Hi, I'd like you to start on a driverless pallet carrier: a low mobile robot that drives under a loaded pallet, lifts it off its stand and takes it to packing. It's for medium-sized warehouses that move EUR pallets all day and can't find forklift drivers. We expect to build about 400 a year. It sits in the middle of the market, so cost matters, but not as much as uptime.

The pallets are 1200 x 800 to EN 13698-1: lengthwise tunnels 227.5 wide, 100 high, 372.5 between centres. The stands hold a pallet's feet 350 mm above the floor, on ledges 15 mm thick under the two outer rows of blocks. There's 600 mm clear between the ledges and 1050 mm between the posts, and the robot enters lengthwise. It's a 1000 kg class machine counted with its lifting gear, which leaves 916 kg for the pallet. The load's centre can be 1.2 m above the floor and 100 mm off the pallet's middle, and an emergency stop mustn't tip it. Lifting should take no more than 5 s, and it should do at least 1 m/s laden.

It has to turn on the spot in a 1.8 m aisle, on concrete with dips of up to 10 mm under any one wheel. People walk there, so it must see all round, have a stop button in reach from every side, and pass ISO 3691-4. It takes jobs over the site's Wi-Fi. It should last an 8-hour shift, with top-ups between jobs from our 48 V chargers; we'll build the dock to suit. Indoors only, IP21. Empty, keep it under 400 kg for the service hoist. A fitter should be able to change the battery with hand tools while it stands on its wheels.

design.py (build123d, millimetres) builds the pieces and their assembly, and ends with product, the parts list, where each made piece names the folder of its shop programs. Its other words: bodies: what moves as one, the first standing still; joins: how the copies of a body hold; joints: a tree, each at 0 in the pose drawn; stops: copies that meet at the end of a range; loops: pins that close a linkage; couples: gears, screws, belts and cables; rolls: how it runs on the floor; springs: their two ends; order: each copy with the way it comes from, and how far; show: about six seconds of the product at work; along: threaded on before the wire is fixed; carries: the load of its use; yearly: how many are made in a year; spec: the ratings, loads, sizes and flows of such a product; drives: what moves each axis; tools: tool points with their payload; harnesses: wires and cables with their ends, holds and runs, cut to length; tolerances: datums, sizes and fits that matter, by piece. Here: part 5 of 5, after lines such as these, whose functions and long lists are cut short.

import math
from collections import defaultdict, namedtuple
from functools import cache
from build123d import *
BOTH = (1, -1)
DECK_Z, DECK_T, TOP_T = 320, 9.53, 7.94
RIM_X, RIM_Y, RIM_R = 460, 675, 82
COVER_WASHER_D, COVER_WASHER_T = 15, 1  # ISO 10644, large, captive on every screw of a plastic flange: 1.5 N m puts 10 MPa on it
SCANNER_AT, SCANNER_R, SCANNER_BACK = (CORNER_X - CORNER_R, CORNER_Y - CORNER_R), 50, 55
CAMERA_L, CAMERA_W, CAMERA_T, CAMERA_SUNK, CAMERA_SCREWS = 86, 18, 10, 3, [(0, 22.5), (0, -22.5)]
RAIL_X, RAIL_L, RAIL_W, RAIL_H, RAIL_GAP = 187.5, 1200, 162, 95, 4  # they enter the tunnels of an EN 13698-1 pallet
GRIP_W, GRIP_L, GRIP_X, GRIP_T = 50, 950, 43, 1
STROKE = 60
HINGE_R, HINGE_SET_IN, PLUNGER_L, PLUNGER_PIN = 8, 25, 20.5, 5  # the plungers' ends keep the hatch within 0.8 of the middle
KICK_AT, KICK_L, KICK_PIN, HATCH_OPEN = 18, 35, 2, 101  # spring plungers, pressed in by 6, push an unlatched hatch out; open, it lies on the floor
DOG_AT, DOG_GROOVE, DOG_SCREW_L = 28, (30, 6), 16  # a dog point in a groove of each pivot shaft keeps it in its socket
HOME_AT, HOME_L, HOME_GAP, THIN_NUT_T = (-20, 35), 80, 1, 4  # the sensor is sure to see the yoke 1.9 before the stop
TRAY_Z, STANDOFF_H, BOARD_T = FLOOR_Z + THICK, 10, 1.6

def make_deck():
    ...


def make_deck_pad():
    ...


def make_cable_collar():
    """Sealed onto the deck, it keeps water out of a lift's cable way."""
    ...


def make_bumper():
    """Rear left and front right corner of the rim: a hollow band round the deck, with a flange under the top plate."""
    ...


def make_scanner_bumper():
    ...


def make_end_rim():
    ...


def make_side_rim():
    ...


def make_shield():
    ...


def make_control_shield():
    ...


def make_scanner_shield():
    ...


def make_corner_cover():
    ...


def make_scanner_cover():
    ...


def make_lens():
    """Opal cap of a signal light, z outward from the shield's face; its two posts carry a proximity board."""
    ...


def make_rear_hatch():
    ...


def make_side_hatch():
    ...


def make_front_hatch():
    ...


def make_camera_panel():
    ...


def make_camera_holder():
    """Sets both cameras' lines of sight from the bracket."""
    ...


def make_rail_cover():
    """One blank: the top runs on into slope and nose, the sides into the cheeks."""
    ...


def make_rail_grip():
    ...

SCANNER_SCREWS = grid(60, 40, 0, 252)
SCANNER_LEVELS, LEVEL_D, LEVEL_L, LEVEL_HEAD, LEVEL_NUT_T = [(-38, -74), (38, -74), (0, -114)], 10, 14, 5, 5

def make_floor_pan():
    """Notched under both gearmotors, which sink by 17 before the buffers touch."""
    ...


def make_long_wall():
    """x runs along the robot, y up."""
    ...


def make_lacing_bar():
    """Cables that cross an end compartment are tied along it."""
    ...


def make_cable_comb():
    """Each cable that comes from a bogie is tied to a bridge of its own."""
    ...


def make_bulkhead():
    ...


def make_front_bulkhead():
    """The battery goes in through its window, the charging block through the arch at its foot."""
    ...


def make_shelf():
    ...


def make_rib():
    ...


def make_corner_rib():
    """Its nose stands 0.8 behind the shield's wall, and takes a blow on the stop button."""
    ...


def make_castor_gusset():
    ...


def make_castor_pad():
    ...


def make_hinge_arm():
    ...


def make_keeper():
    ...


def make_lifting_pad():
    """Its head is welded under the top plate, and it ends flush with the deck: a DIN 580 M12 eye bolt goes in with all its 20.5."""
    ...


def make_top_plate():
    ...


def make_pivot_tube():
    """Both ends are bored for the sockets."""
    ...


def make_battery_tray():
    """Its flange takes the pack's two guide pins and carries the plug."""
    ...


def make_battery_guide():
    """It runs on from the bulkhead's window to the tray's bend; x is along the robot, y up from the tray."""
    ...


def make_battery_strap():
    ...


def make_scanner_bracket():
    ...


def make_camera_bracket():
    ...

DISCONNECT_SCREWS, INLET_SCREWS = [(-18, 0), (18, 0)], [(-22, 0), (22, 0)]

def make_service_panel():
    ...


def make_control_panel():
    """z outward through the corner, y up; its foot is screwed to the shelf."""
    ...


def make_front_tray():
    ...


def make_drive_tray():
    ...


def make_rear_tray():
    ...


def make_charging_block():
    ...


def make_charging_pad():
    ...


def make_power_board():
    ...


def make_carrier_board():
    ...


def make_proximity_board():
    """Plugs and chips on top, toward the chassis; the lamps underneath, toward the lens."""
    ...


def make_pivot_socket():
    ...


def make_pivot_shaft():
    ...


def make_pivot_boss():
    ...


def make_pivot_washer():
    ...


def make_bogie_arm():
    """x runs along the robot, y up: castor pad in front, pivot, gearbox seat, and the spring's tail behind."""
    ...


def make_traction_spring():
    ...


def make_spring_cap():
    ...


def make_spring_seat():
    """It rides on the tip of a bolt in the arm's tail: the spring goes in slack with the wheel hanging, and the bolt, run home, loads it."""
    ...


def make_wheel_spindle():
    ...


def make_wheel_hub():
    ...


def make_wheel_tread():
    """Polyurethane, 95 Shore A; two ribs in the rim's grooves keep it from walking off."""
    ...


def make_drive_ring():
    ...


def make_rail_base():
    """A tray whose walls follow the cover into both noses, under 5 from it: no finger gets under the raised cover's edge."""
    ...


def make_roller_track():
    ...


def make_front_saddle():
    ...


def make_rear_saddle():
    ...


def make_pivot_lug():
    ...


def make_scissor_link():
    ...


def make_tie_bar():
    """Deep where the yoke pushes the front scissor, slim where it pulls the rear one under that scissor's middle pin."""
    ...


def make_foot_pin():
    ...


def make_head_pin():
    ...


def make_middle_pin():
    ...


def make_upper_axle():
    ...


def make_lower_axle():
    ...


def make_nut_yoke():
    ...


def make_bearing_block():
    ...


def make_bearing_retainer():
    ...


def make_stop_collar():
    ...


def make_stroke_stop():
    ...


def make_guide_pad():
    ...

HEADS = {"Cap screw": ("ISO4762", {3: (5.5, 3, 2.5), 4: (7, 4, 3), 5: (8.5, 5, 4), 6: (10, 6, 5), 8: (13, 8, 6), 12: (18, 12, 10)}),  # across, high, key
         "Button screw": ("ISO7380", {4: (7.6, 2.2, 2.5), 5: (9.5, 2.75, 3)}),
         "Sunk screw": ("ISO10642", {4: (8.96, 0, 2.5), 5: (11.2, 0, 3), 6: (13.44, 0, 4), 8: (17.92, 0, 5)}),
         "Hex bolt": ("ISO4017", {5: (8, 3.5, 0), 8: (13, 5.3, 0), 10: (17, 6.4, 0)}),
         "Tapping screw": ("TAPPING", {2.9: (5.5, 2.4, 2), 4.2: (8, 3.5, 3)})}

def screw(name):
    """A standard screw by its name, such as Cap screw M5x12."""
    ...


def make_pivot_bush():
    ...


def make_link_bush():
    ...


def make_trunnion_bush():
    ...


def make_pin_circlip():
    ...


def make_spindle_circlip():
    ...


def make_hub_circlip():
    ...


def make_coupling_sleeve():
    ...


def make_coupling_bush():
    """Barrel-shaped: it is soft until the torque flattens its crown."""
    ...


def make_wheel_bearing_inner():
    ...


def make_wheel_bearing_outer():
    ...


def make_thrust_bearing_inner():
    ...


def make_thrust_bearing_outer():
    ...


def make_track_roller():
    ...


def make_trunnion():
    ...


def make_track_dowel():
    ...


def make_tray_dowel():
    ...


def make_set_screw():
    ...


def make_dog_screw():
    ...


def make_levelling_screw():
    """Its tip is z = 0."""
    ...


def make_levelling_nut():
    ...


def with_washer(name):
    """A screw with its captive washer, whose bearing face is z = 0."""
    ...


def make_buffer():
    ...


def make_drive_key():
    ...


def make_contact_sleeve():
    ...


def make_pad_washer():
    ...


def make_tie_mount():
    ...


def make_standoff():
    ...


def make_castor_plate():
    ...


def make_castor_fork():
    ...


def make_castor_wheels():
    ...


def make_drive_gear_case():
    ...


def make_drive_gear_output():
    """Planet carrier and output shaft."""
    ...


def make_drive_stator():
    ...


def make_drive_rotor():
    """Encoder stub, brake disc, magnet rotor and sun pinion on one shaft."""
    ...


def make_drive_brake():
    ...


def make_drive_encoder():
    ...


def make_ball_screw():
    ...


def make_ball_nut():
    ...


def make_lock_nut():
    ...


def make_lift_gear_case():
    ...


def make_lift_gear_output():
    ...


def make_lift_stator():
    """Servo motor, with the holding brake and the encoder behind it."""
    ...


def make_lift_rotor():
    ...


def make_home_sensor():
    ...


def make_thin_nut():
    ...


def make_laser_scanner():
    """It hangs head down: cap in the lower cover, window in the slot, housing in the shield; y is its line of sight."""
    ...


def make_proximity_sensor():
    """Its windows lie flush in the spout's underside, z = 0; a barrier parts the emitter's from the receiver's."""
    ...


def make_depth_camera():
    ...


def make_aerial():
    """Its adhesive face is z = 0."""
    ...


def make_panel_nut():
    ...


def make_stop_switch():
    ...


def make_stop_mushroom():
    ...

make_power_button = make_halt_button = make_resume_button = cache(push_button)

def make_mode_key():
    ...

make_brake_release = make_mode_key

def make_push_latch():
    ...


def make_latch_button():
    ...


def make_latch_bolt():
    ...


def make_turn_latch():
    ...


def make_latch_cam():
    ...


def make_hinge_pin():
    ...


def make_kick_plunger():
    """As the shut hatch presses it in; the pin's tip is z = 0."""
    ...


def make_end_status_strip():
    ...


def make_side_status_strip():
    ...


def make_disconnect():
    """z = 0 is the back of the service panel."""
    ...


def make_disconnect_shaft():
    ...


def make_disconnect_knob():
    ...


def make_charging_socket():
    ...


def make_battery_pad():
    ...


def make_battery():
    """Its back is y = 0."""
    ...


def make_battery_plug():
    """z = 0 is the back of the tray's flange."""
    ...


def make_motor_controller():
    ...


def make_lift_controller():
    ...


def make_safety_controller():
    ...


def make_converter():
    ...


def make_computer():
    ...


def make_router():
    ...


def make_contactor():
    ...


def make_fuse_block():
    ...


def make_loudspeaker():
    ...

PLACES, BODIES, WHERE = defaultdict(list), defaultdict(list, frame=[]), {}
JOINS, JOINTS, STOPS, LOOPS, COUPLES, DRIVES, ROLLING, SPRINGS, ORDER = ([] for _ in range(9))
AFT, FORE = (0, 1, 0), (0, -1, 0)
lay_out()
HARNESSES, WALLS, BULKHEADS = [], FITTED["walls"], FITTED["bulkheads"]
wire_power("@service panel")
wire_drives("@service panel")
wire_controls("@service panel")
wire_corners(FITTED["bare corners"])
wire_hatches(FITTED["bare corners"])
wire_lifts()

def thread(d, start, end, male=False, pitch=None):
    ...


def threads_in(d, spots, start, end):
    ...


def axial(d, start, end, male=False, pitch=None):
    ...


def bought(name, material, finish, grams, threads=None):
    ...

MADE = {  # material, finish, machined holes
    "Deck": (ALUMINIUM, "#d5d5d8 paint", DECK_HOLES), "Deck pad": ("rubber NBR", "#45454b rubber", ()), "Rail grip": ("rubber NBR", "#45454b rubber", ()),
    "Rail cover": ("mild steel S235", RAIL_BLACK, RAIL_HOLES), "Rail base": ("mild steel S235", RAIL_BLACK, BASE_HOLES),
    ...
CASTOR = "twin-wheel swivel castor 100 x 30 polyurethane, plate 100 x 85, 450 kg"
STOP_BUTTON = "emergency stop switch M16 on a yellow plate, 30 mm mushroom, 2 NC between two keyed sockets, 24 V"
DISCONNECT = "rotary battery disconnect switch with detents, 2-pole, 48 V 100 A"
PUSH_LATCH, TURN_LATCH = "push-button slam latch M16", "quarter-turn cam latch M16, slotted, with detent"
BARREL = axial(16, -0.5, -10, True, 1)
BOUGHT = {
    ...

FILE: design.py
    "Dog screw": bought("dog point set screw ISO 4028 M8 x 16", "steel", "blackened steel", 4.5, axial(8, 0, 4 - DOG_SCREW_L, True)),
    "Levelling screw": bought("hollow levelling screw M10 x 1 x 14, bore 5.5, 13 across flats", "steel", "zinc steel", 10, axial(LEVEL_D, 0, LEVEL_L, True, 1)),
    "Levelling nut": {"bought": "ISO4035 M10x1"},
    "Washer cap screw M5x12": bought("socket cap screw M5 x 12 with captive washer 15 x 1, ISO 10644", "steel", "zinc steel", 4.2, axial(5, 0, COVER_WASHER_T - 12, True)),
    "Washer button screw M5x10": bought("socket button screw M5 x 10 with captive washer 15 x 1", "steel", "zinc steel", 3.3, axial(5, 0, COVER_WASHER_T - 10, True)),
    "Buffer": bought("polyurethane stop buffer 40 x 25, 90 Shore A, stud M8, 6 kN at 3 mm", "polyurethane", "black rubber", 55, axial(8, 0, 8, True)),
    "Castor plate": bought(CASTOR, "steel", "blackened steel", 780), "Castor fork": bought(CASTOR, "steel", "blackened steel", 1050),
    "Castor wheels": bought(CASTOR, "polyurethane on cast iron", "#2b2624 rubber", 1700),
    "Standoff": bought("brass board spacer M3, 10 high, stud and tapped hole", "brass", "brass", 2.1, axial(3, 0, -6, True) + axial(3, STANDOFF_H, STANDOFF_H - 7)),
    "Contact sleeve": bought("brass spacer sleeve 6.4 x 10 x 12", "brass", "brass", 4.7), "Pad washer": bought("large brass washer 6.4 x 18 x 1.6", "brass", "brass", 3),
    "Tie mount": bought("self-adhesive cable tie mount 19 x 19", "PA6", "black plastic", 0.8),
    "Laser scanner": bought("safety laser scanner, 275 degrees, range data by Ethernet, 24 V 7 W", "aluminium", "#0c0c10 paint", 1150,
                            [thread(5, (x, -SCANNER_BACK, z), (x, 9 - SCANNER_BACK, z)) for x, z in SCANNER_SCREWS]),
    "Depth camera": bought("stereo depth camera, USB 5 V 2 W", "aluminium", "#08080a paint", 40, threads_in(3, CAMERA_SCREWS, -CAMERA_T, 5 - CAMERA_T)),
    "Proximity sensor": bought("potted time-of-flight range sensor with cover windows and light barrier, I2C 3.3 V, with lead", "PC", "black plastic", 0.9),
    "Home sensor": bought("inductive proximity sensor M8 x 1, range 3 mm, 24 V, NO and NC outputs", "brass", "nickel", 23, axial(8, -HOME_L, 0, True, 1)),
    "Thin nut": bought("thin lock nut M8 x 1, 13 across flats", "brass", "nickel", 3.3, axial(8, 0, THIN_NUT_T, pitch=1)),
    "Stop switch": bought(STOP_BUTTON, "PA6", "#e8c21a plastic", 12, BARREL), "Stop mushroom": bought(STOP_BUTTON, "PA6", "#c0281e plastic", 8),
    "Halt button": bought("panel push button 16 mm, 24 V, red", "stainless steel", "#c0281e plastic", 16, BARREL),
    "Resume button": bought("panel push button 16 mm, 24 V, blue", "stainless steel", "stainless steel", 16, BARREL),
    "Power button": bought("panel push button 16 mm, 24 V, white", "stainless steel", "stainless steel", 16, BARREL),
    "Mode key": bought("key switch 16 mm, 24 V", "zinc", "chrome", 22, BARREL), "Brake release": bought("selector switch 16 mm, 1 NO and 1 NC, 24 V", "PA6", "black plastic", 10, BARREL),
    "Panel nut": bought("panel ring nut M16 x 1", "brass", "nickel", 3.5, axial(16, -4, 0, pitch=1)),
    "Push latch": bought(PUSH_LATCH, "zinc", "black paint", 38, BARREL), "Latch button": bought(PUSH_LATCH, "zinc", "#d8dce4 paint", 4), "Latch bolt": bought(PUSH_LATCH, "zinc", "zinc", 1),
    "Turn latch": bought(TURN_LATCH, "zinc", "black paint", 16, BARREL), "Latch cam": bought(TURN_LATCH, "zinc", "blackened steel", 12),
    "Hinge pin": bought("index plunger M8 x 1, pin 5, stroke 5, with pull knob", "steel", "blackened steel", 20, axial(8, 0, PLUNGER_L, True, 1)),
    "Kick plunger": bought("long-stroke spring plunger M10 x 35, stroke 8, 6 to 16 N", "steel", "blackened steel", 15, axial(10, -KICK_PIN - KICK_L, -KICK_PIN, True)),
    "End status strip": bought("potted RGB LED strip 24 V 3 W, 354 long, self-adhesive, with socket", "polyurethane", "#3f7dff plastic", 14),
    "Side status strip": bought("potted RGB LED strip 24 V 5 W, 642 long, self-adhesive, with socket", "polyurethane", "#3f7dff plastic", 26),
    "Battery": bought("slide-in lithium-ion battery 48 V 40 Ah with protection, thermistor and 100 A fuse; management with output switch, wake input and isolated CAN",
                      "aluminium", "#2f5f9e paint", 15000),
    "Battery plug": bought("floating blind-mate drawer plug, 2 x 120 A and 5 signal contacts", "PA6", "black plastic", 110),
    "Battery pad": bought("firm self-adhesive sponge rubber pad 40 x 40 x 5", "EPDM foam", "black rubber", 2),
    "Disconnect": bought(DISCONNECT, "PA6", "grey plastic", 200, threads_in(4, DISCONNECT_SCREWS, 0, -8)), "Disconnect shaft": bought(DISCONNECT, "steel", "zinc steel", 20),
    "Disconnect knob": bought("push-on switch knob for a 6 mm square shaft", "PA6", "#c0281e plastic", 20),
    "Charging socket": bought("touch-proof panel charging socket, 2-pole, 48 V 40 A", "PA6", "black plastic", 90, threads_in(4, INLET_SCREWS, 0, -8)),
    "Motor controller": bought("two-channel brushless motor controller 48 V, 2 x 20 A and 50 A for 3 s, soft start; 24 V logic, sensor inputs, STO and CAN isolated from the power stage", "aluminium", "#a32622 paint", 650),
    "Lift controller": bought("two-axis servo controller 48 V 2 x 30 A, fused; 24 V logic, brake supply, STO, BiSS and Modbus isolated from the power stage", "aluminium", "aluminium", 550),
    "Safety controller": bought("programmable safety controller 24 V 5 W, with two-axis speed monitor, outputs limited to 2 A", "PC", "#e8c21a plastic", 450),
    "Converter": bought("DC converter 48 V to 24 V 240 W", "aluminium", "aluminium", 480),
    "Computer": bought("fanless industrial computer 24 V 45 W, starts with its supply", "aluminium", "#5b6068 paint", 1400),
    "Router": bought("four-port wireless router 24 V 6 W, with two SMA sockets", "ABS", "white plastic", 220),
    "Aerial": bought("self-adhesive dipole aerial 2.4 and 5 GHz, with SMA socket", "ABS", "black plastic", 9),
    "Contactor": bought("two-pole DC contactor 48 V 100 A, coil 24 V 4 W, mirror contact", "PA6", "grey plastic", 330),
    "Fuse block": bought("fuse block 58 V: drives 60 A, charging 2 x 40 A, converter 7.5 A", "PA6", "black plastic", 300),
    "Loudspeaker": bought("boxed loudspeaker 8 ohm 5 W", "ABS", "black plastic", 120)}

PIECES = {name: {"folder": name.lower().replace(" ", "_"), "material": material, "finish": finish} for name, (material, finish, _) in MADE.items()} | BOUGHT
PIECES |= {name: {"bought": f"{HEADS[kind][0]} {name.split()[-1]}"} for name in PLACES if name not in PIECES and (kind := name.rpartition(" ")[0])}

if __name__ == "__main__":
    assembly = Compound(children=[
        *[at * make_deck() for at in PLACES["Deck"]],  # Deck
        *[at * make_deck_pad() for at in PLACES["Deck pad"]],  # Deck pad
        *[at * make_rail_grip() for at in PLACES["Rail grip"]],  # Rail grip
        *[at * make_rail_cover() for at in PLACES["Rail cover"]],  # Rail cover
        *[at * make_rail_base() for at in PLACES["Rail base"]],  # Rail base
        *[at * make_bumper() for at in PLACES["Bumper"]],  # Bumper
        *[at * make_scanner_bumper() for at in PLACES["Scanner bumper"]],  # Scanner bumper
        *[at * make_shield() for at in PLACES["Shield"]],  # Shield
        *[at * make_control_shield() for at in PLACES["Control shield"]],  # Control shield
        *[at * make_scanner_shield() for at in PLACES["Scanner shield"]],  # Scanner shield
        *[at * make_corner_cover() for at in PLACES["Corner cover"]],  # Corner cover
        *[at * make_scanner_cover() for at in PLACES["Scanner cover"]],  # Scanner cover
        *[at * make_camera_panel() for at in PLACES["Camera panel"]],  # Camera panel
        *[at * make_front_hatch() for at in PLACES["Front hatch"]],  # Front hatch
        *[at * make_rear_hatch() for at in PLACES["Rear hatch"]],  # Rear hatch
        *[at * make_side_hatch() for at in PLACES["Side hatch"]],  # Side hatch
        *[at * make_end_rim() for at in PLACES["End rim"]],  # End rim
        *[at * make_side_rim() for at in PLACES["Side rim"]],  # Side rim
        *[at * make_lens() for at in PLACES["Lens"]],  # Lens
        *[at * make_camera_holder() for at in PLACES["Camera holder"]],  # Camera holder
        *[at * make_floor_pan() for at in PLACES["Floor pan"]],  # Floor pan
        *[at * make_long_wall() for at in PLACES["Long wall"]],  # Long wall
        *[at * make_bulkhead() for at in PLACES["Bulkhead"]],  # Bulkhead
        *[at * make_shelf() for at in PLACES["Shelf"]],  # Shelf
        *[at * make_rib() for at in PLACES["Rib"]],  # Rib
        *[at * make_castor_gusset() for at in PLACES["Castor gusset"]],  # Castor gusset
        *[at * make_castor_pad() for at in PLACES["Castor pad"]],  # Castor pad
        *[at * make_hinge_arm() for at in PLACES["Hinge arm"]],  # Hinge arm
        *[at * make_keeper() for at in PLACES["Keeper"]],  # Keeper
        *[at * make_lacing_bar() for at in PLACES["Lacing bar"]],  # Lacing bar
        *[at * make_top_plate() for at in PLACES["Top plate"]],  # Top plate
        *[at * make_pivot_tube() for at in PLACES["Pivot tube"]],  # Pivot tube
        *[at * make_pivot_socket() for at in PLACES["Pivot socket"]],  # Pivot socket
        *[at * make_pivot_boss() for at in PLACES["Pivot boss"]],  # Pivot boss
        *[at * make_bogie_arm() for at in PLACES["Bogie arm"]],  # Bogie arm
        *[at * make_pivot_washer() for at in PLACES["Pivot washer"]],  # Pivot washer
        *[at * make_roller_track() for at in PLACES["Roller track"]],  # Roller track
        *[at * make_front_saddle() for at in PLACES["Front saddle"]],  # Front saddle
        *[at * make_rear_saddle() for at in PLACES["Rear saddle"]],  # Rear saddle
        *[at * make_pivot_lug() for at in PLACES["Pivot lug"]],  # Pivot lug
        *[at * make_scissor_link() for at in PLACES["Scissor link"]],  # Scissor link
        *[at * make_tie_bar() for at in PLACES["Tie bar"]],  # Tie bar
        *[at * make_bearing_retainer() for at in PLACES["Bearing retainer"]],  # Bearing retainer
        *[at * make_stroke_stop() for at in PLACES["Stroke stop"]],  # Stroke stop
        *[at * make_front_bulkhead() for at in PLACES["Front bulkhead"]],  # Front bulkhead
        *[at * make_cable_comb() for at in PLACES["Cable comb"]],  # Cable comb
        *[at * make_cable_collar() for at in PLACES["Cable collar"]],  # Cable collar
        *[at * make_battery_guide() for at in PLACES["Battery guide"]],  # Battery guide
        *[at * make_traction_spring() for at in PLACES["Traction spring"]],  # Traction spring
        *[at * make_spring_cap() for at in PLACES["Spring cap"]],  # Spring cap

        *[at * make_spring_seat() for at in PLACES["Spring seat"]],  # Spring seat
        *[at * make_battery_tray() for at in PLACES["Battery tray"]],  # Battery tray
        *[at * make_battery_strap() for at in PLACES["Battery strap"]],  # Battery strap
        *[at * make_scanner_bracket() for at in PLACES["Scanner bracket"]],  # Scanner bracket
        *[at * make_camera_bracket() for at in PLACES["Camera bracket"]],  # Camera bracket
        *[at * make_service_panel() for at in PLACES["Service panel"]],  # Service panel
        *[at * make_control_panel() for at in PLACES["Control panel"]],  # Control panel
        *[at * make_front_tray() for at in PLACES["Front tray"]],  # Front tray
        *[at * make_drive_tray() for at in PLACES["Drive tray"]],  # Drive tray
        *[at * make_rear_tray() for at in PLACES["Rear tray"]],  # Rear tray
        *[at * make_charging_block() for at in PLACES["Charging block"]],  # Charging block
        *[at * make_charging_pad() for at in PLACES["Charging pad"]],  # Charging pad
        *[at * make_guide_pad() for at in PLACES["Guide pad"]],  # Guide pad
        *[at * make_power_board() for at in PLACES["Power board"]],  # Power board
        *[at * make_carrier_board() for at in PLACES["Carrier board"]],  # Carrier board
        *[at * make_proximity_board() for at in PLACES["Proximity board"]],  # Proximity board
        *[at * make_foot_pin() for at in PLACES["Foot pin"]],  # Foot pin
        *[at * make_head_pin() for at in PLACES["Head pin"]],  # Head pin
        *[at * make_middle_pin() for at in PLACES["Middle pin"]],  # Middle pin
        *[at * make_upper_axle() for at in PLACES["Upper axle"]],  # Upper axle
        *[at * make_lower_axle() for at in PLACES["Lower axle"]],  # Lower axle
        *[at * make_pivot_shaft() for at in PLACES["Pivot shaft"]],  # Pivot shaft
        *[at * make_wheel_spindle() for at in PLACES["Wheel spindle"]],  # Wheel spindle
        *[at * make_drive_ring() for at in PLACES["Drive ring"]],  # Drive ring
        *[at * make_wheel_hub() for at in PLACES["Wheel hub"]],  # Wheel hub
        *[at * make_wheel_tread() for at in PLACES["Wheel tread"]],  # Wheel tread
        *[at * make_nut_yoke() for at in PLACES["Nut yoke"]],  # Nut yoke
        *[at * make_bearing_block() for at in PLACES["Bearing block"]],  # Bearing block
        *[at * make_stop_collar() for at in PLACES["Stop collar"]],  # Stop collar
        *[at * make_corner_rib() for at in PLACES["Corner rib"]],  # Corner rib
        *[at * make_lifting_pad() for at in PLACES["Lifting pad"]],  # Lifting pad
        *[at * make_drive_gear_case() for at in PLACES["Drive gear case"]],  # Drive gear case
        *[at * make_drive_gear_output() for at in PLACES["Drive gear output"]],  # Drive gear output
        *[at * make_drive_stator() for at in PLACES["Drive stator"]],  # Drive stator
        *[at * make_drive_rotor() for at in PLACES["Drive rotor"]],  # Drive rotor
        *[at * make_drive_brake() for at in PLACES["Drive brake"]],  # Drive brake
        *[at * make_drive_encoder() for at in PLACES["Drive encoder"]],  # Drive encoder
        *[at * make_lift_gear_case() for at in PLACES["Lift gear case"]],  # Lift gear case
        *[at * make_lift_gear_output() for at in PLACES["Lift gear output"]],  # Lift gear output
        *[at * make_lift_stator() for at in PLACES["Lift stator"]],  # Lift stator
        *[at * make_lift_rotor() for at in PLACES["Lift rotor"]],  # Lift rotor
        *[at * make_ball_screw() for at in PLACES["Ball screw"]],  # Ball screw
        *[at * make_ball_nut() for at in PLACES["Ball nut"]],  # Ball nut
        *[at * make_lock_nut() for at in PLACES["Lock nut"]],  # Lock nut
        *[at * make_thrust_bearing_inner() for at in PLACES["Thrust bearing inner"]],  # Thrust bearing inner
        *[at * make_thrust_bearing_outer() for at in PLACES["Thrust bearing outer"]],  # Thrust bearing outer
        *[at * make_wheel_bearing_inner() for at in PLACES["Wheel bearing inner"]],  # Wheel bearing inner
        *[at * make_wheel_bearing_outer() for at in PLACES["Wheel bearing outer"]],  # Wheel bearing outer
        *[at * make_track_roller() for at in PLACES["Track roller"]],  # Track roller
        *[at * make_trunnion() for at in PLACES["Trunnion"]],  # Trunnion
        *[at * make_set_screw() for at in PLACES["Set screw"]],  # Set screw
        *[at * screw("Hex bolt M10x25") for at in PLACES["Hex bolt M10x25"]],  # Hex bolt M10x25
        *[at * make_link_bush() for at in PLACES["Link bush"]],  # Link bush
        *[at * make_pivot_bush() for at in PLACES["Pivot bush"]],  # Pivot bush
        *[at * make_pin_circlip() for at in PLACES["Pin circlip"]],  # Pin circlip
        *[at * make_spindle_circlip() for at in PLACES["Spindle circlip"]],  # Spindle circlip
        *[at * make_drive_key() for at in PLACES["Drive key"]],  # Drive key
        *[at * make_buffer() for at in PLACES["Buffer"]],  # Buffer
        *[at * make_castor_plate() for at in PLACES["Castor plate"]],  # Castor plate
        *[at * make_castor_fork() for at in PLACES["Castor fork"]],  # Castor fork
        *[at * make_castor_wheels() for at in PLACES["Castor wheels"]],  # Castor wheels
        *[at * make_standoff() for at in PLACES["Standoff"]],  # Standoff
        *[at * make_contact_sleeve() for at in PLACES["Contact sleeve"]],  # Contact sleeve
        *[at * make_pad_washer() for at in PLACES["Pad washer"]],  # Pad washer
        *[at * make_tie_mount() for at in PLACES["Tie mount"]],  # Tie mount
        *[at * make_laser_scanner() for at in PLACES["Laser scanner"]],  # Laser scanner
        *[at * make_depth_camera() for at in PLACES["Depth camera"]],  # Depth camera
        *[at * make_home_sensor() for at in PLACES["Home sensor"]],  # Home sensor
        *[at * make_thin_nut() for at in PLACES["Thin nut"]],  # Thin nut
        *[at * make_stop_switch() for at in PLACES["Stop switch"]],  # Stop switch
        *[at * make_stop_mushroom() for at in PLACES["Stop mushroom"]],  # Stop mushroom
        *[at * make_halt_button() for at in PLACES["Halt button"]],  # Halt button
        *[at * make_resume_button() for at in PLACES["Resume button"]],  # Resume button
        *[at * make_power_button() for at in PLACES["Power button"]],  # Power button
        *[at * make_mode_key() for at in PLACES["Mode key"]],  # Mode key
        *[at * make_brake_release() for at in PLACES["Brake release"]],  # Brake release
        *[at * make_panel_nut() for at in PLACES["Panel nut"]],  # Panel nut
        *[at * make_push_latch() for at in PLACES["Push latch"]],  # Push latch
        *[at * make_latch_button() for at in PLACES["Latch button"]],  # Latch button
        *[at * make_latch_bolt() for at in PLACES["Latch bolt"]],  # Latch bolt
        *[at * make_turn_latch() for at in PLACES["Turn latch"]],  # Turn latch
        *[at * make_latch_cam() for at in PLACES["Latch cam"]],  # Latch cam
        *[at * make_hinge_pin() for at in PLACES["Hinge pin"]],  # Hinge pin
        *[at * make_end_status_strip() for at in PLACES["End status strip"]],  # End status strip
        *[at * make_side_status_strip() for at in PLACES["Side status strip"]],  # Side status strip
        *[at * make_battery() for at in PLACES["Battery"]],  # Battery
        *[at * make_battery_pad() for at in PLACES["Battery pad"]],  # Battery pad
        *[at * make_battery_plug() for at in PLACES["Battery plug"]],  # Battery plug
        *[at * make_proximity_sensor() for at in PLACES["Proximity sensor"]],  # Proximity sensor
        *[at * make_kick_plunger() for at in PLACES["Kick plunger"]],  # Kick plunger
        *[at * make_track_dowel() for at in PLACES["Track dowel"]],  # Track dowel
        *[at * make_tray_dowel() for at in PLACES["Tray dowel"]],  # Tray dowel
        *[at * make_disconnect() for at in PLACES["Disconnect"]],  # Disconnect
        *[at * make_disconnect_shaft() for at in PLACES["Disconnect shaft"]],  # Disconnect shaft
        *[at * make_disconnect_knob() for at in PLACES["Disconnect knob"]],  # Disconnect knob
        *[at * make_charging_socket() for at in PLACES["Charging socket"]],  # Charging socket
        *[at * make_motor_controller() for at in PLACES["Motor controller"]],  # Motor controller
        *[at * make_lift_controller() for at in PLACES["Lift controller"]],  # Lift controller
        *[at * make_safety_controller() for at in PLACES["Safety controller"]],  # Safety controller
        *[at * make_converter() for at in PLACES["Converter"]],  # Converter
        *[at * make_computer() for at in PLACES["Computer"]],  # Computer
        *[at * make_router() for at in PLACES["Router"]],  # Router
        *[at * make_contactor() for at in PLACES["Contactor"]],  # Contactor
        *[at * make_fuse_block() for at in PLACES["Fuse block"]],  # Fuse block
        *[at * make_loudspeaker() for at in PLACES["Loudspeaker"]],  # Loudspeaker
        *[at * make_aerial() for at in PLACES["Aerial"]],  # Aerial
        *[at * make_trunnion_bush() for at in PLACES["Trunnion bush"]],  # Trunnion bush
        *[at * make_hub_circlip() for at in PLACES["Hub circlip"]],  # Hub circlip
        *[at * make_coupling_sleeve() for at in PLACES["Coupling sleeve"]],  # Coupling sleeve
        *[at * make_coupling_bush() for at in PLACES["Coupling bush"]],  # Coupling bush
        *[at * make_dog_screw() for at in PLACES["Dog screw"]],  # Dog screw
        *[at * make_levelling_screw() for at in PLACES["Levelling screw"]],  # Levelling screw
        *[at * make_levelling_nut() for at in PLACES["Levelling nut"]],  # Levelling nut
        *[at * with_washer("Cap screw M5x12") for at in PLACES["Washer cap screw M5x12"]],  # Washer cap screw M5x12
        *[at * with_washer("Button screw M5x10") for at in PLACES["Washer button screw M5x10"]],  # Washer button screw M5x10
        *[at * screw("Cap screw M8x40") for at in PLACES["Cap screw M8x40"]],  # Cap screw M8x40
        *[at * screw("Cap screw M8x25") for at in PLACES["Cap screw M8x25"]],  # Cap screw M8x25
        *[at * screw("Hex bolt M8x16") for at in PLACES["Hex bolt M8x16"]],  # Hex bolt M8x16
        *[at * screw("Cap screw M6x20") for at in PLACES["Cap screw M6x20"]],  # Cap screw M6x20
        *[at * screw("Cap screw M4x16") for at in PLACES["Cap screw M4x16"]],  # Cap screw M4x16
        *[at * screw("Cap screw M4x10") for at in PLACES["Cap screw M4x10"]],  # Cap screw M4x10
        *[at * screw("Cap screw M5x12") for at in PLACES["Cap screw M5x12"]],  # Cap screw M5x12
        *[at * screw("Cap screw M3x6") for at in PLACES["Cap screw M3x6"]],  # Cap screw M3x6
        *[at * screw("Button screw M4x10") for at in PLACES["Button screw M4x10"]],  # Button screw M4x10
        *[at * screw("Cap screw M5x8") for at in PLACES["Cap screw M5x8"]],  # Cap screw M5x8
        *[at * screw("Button screw M5x10") for at in PLACES["Button screw M5x10"]],  # Button screw M5x10
        *[at * screw("Cap screw M3x8") for at in PLACES["Cap screw M3x8"]],  # Cap screw M3x8
        *[at * screw("Tapping screw 4.2x13") for at in PLACES["Tapping screw 4.2x13"]],  # Tapping screw 4.2x13
        *[at * screw("Tapping screw 2.9x9.5") for at in PLACES["Tapping screw 2.9x9.5"]],  # Tapping screw 2.9x9.5
        *[at * screw("Sunk screw M8x20") for at in PLACES["Sunk screw M8x20"]],  # Sunk screw M8x20
        *[at * screw("Cap screw M6x25") for at in PLACES["Cap screw M6x25"]],  # Cap screw M6x25
        *[at * screw("Cap screw M12x30") for at in PLACES["Cap screw M12x30"]],  # Cap screw M12x30
        *[at * screw("Cap screw M5x60") for at in PLACES["Cap screw M5x60"]],  # Cap screw M5x60
        *[at * screw("Cap screw M6x75") for at in PLACES["Cap screw M6x75"]],  # Cap screw M6x75
        *[at * screw("Sunk screw M6x12") for at in PLACES["Sunk screw M6x12"]],  # Sunk screw M6x12
        *[at * screw("Hex bolt M5x25") for at in PLACES["Hex bolt M5x25"]],  # Hex bolt M5x25
        *[at * screw("Hex bolt M8x80") for at in PLACES["Hex bolt M8x80"]],  # Hex bolt M8x80
        *[at * screw("Sunk screw M4x8") for at in PLACES["Sunk screw M4x8"]],  # Sunk screw M4x8
    ])

PAYLOAD_KG = 916  # the lift's net rating: the base carries 1000, of which the lift itself is 84
product = {
    "name": "Pallet-carrying mobile robot with two-rail lift",
    "yearly": 400,
    "pieces": PIECES,
    "bodies": BODIES,
    "joins": JOINS,
    "joints": JOINTS,
    "stops": STOPS,
    "loops": LOOPS,
    "couples": COUPLES,
    "drives": DRIVES,
    "springs": SPRINGS,
    "rolls": {"along": FORE, "wheels": ROLLING},
    "tools": [{"on": f"Rail cover-{n}", "at": [s * RAIL_X, 0, DECK_Z + RAIL_H], "payload_kg": PAYLOAD_KG / 2} for n, s in enumerate(BOTH, 1)],
    "carries": [{"on": ["Rail cover-1", "Rail cover-2"], "newtons": round(9.81 * PAYLOAD_KG)}],
    "tolerances": {"together": [["Roller track", "Rail base"]]},  # each track is screwed to its base, both dowel holes are reamed in line, and the pair is marked
    "harnesses": HARNESSES,
    "order": ORDER,
    "show": [{"move": {"roll": 600}, "seconds": 1.5}, {"move": {"left lift": STROKE, "right lift": STROKE}, "seconds": 1.8},
             {"move": {"roll": 0}, "seconds": 1.5}, {"move": {"left lift": 0, "right lift": 0}, "seconds": 1.8}],
    "spec": {"size": [2 * RIM_X, 2 * RIM_Y, DECK_Z + RAIL_H + GRIP_T], "grams": 231000 + 85000, "volts": 48, "ip": 21, "run_hours": 8},  # base and lift
}
